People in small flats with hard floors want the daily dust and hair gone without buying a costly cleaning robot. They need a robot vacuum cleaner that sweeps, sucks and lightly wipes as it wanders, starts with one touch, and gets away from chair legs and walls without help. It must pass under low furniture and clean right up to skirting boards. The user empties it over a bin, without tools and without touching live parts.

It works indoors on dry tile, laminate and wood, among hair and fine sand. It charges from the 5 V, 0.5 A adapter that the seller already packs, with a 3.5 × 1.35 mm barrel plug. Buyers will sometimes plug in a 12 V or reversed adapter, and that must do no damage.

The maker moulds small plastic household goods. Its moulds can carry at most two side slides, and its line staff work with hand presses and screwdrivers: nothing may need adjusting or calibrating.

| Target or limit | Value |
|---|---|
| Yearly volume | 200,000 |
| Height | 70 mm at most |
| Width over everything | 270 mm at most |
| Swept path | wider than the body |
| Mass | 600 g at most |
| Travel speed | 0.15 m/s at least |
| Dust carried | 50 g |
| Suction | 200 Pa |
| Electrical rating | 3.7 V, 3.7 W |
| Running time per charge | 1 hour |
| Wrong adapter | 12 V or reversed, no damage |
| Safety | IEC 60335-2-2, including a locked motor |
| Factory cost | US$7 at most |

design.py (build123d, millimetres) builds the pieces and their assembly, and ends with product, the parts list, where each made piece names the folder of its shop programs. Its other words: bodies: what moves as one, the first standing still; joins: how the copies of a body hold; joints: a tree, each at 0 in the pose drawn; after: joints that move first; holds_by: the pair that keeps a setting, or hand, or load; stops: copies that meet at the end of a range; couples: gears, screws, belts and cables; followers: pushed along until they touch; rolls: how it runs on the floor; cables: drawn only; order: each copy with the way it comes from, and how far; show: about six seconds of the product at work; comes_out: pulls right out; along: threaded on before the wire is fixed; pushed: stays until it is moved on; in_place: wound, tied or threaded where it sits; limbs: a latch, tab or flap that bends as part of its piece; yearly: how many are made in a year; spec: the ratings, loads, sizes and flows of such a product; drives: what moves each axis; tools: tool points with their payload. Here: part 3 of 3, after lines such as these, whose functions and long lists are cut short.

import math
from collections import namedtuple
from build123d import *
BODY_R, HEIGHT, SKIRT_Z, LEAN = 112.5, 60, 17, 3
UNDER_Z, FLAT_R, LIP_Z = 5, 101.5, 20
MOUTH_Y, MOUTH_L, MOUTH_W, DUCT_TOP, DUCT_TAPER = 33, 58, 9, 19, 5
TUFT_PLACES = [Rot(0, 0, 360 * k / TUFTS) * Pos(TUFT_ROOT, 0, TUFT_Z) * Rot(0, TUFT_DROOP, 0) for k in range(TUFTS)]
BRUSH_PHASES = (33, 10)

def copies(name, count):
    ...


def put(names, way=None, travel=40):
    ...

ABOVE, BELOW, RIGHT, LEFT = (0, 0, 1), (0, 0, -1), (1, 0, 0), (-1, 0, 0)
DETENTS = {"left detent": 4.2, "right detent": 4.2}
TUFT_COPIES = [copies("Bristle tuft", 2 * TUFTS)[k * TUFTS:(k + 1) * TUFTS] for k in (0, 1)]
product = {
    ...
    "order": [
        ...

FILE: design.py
        {"group": "mop", "steps": [put("Mop cloth-1"), put("Mop leaf-1", ABOVE), put(copies("Loop pad", 2), ABOVE)]},
        {"group": "strap", "steps": [put("Cell strap-1"), put("Cell cushion-1", BELOW)]},
        *[{"group": f"idler {k}", "steps": [put(f"Idler wheel-{k}"), put(f"Idler pin-{k}", LEFT)]} for k in (1, 2)],
        *[{"group": f"brush {k + 1}", "steps": [put(f"Brush hub-{k + 1}"), *[put(name, (Rot(0, 0, BRUSH_PHASES[k]) * seat).x_axis.direction, 10) for name, seat in zip(TUFT_COPIES[k], TUFT_PLACES)]]} for k in (0, 1)],
        {"group": "chassis", "steps": [
            put("Base-1"), put("@idler 1", BELOW), put("@idler 2", BELOW), put("Scraper-1", ABOVE), put("Clamp strip-1", ABOVE), put(copies("Strip screw", 3), ABOVE),
            put(["Charging socket-1", "Socket contacts-1"], RIGHT, 25), put("Socket nut-1", LEFT, 16),
            put("@gearbox", ABOVE, 45), put(copies("Mounting screw", 3), ABOVE),
            put(copies("Brush spindle", 2), BELOW, 50), put(copies("Large pulley", 2), ABOVE), put(copies("Pulley washer", 2), ABOVE), put(copies("Pulley screw", 2), ABOVE),
            {"put": copies("Belt", 2), "in_place": "wound"},
            put(["Fan motor-1", "Fan motor shaft-1"], ABOVE), put("Motor strap-1", ABOVE), put(copies("Motor screw", 2), ABOVE), put("Impeller-1", ABOVE),
            put("Fan cover-1", ABOVE), put(copies("Fan screw", 4), ABOVE), put("Fan gasket-1", ABOVE),
            put("Cell-1", ABOVE), put("@strap", ABOVE), put(copies("Strap screw", 2), ABOVE),
            put("@board", ABOVE), put(copies("Board screw", 2), ABOVE), put(["Plug-2", "Fan plug-1"], LEFT, 6), put("Plug-1", RIGHT, 6), put("Cell plug-1", RIGHT, 6),
            {"put": copies("Cable tie", 2), "in_place": "tied"}]},
        # The case is shut, and opened, lying on its deck: the grille's weight keeps it in its channels, and nothing on the chassis is loose.
        put("Top shell-1"), put("Grille-1", BELOW), put("@chassis", BELOW, 60), put(copies("Case screw", 6), BELOW, 50), put("Key-1", ABOVE),
        put("@bin", ABOVE, 50), put("Lid-1", ABOVE, 20), put("@brush 1", BELOW), put("@brush 2", BELOW), put(copies("Hook pad", 2), BELOW), put("@mop", BELOW),
    ],
    "show": [
        {"light": True, "seconds": 0.4},
        {"move": {"drive shaft": -1650, "impeller": 7200}, "seconds": 2, "steady": True},
        {"move": {"drive shaft": -1830, "turret": -180, "impeller": 9000}, "seconds": 0.5, "steady": True}, {"move": {"drive shaft": -2010, "turret": -360, "impeller": 10800}, "seconds": 0.5, "steady": True},
        {"move": {"drive shaft": -3000, "impeller": 15120}, "seconds": 1.2, "steady": True},
        {"move": DETENTS, "seconds": 0.1}, {"move": {"lid": 70}, "seconds": 0.8}, {"move": {"bin": 50}, "seconds": 0.8},
    ],
    "spec": {"size": [None, None, HEIGHT], "grams": 450, "volts": 3.7, "watts": 3.7, "run_hours": 1,
             "flows": [{"of": "air", "bar": 0.002, "in": [0, MOUTH_Y, UNDER_Z + 2], "out": [0, -104, 28], "bore": 6}]},
}
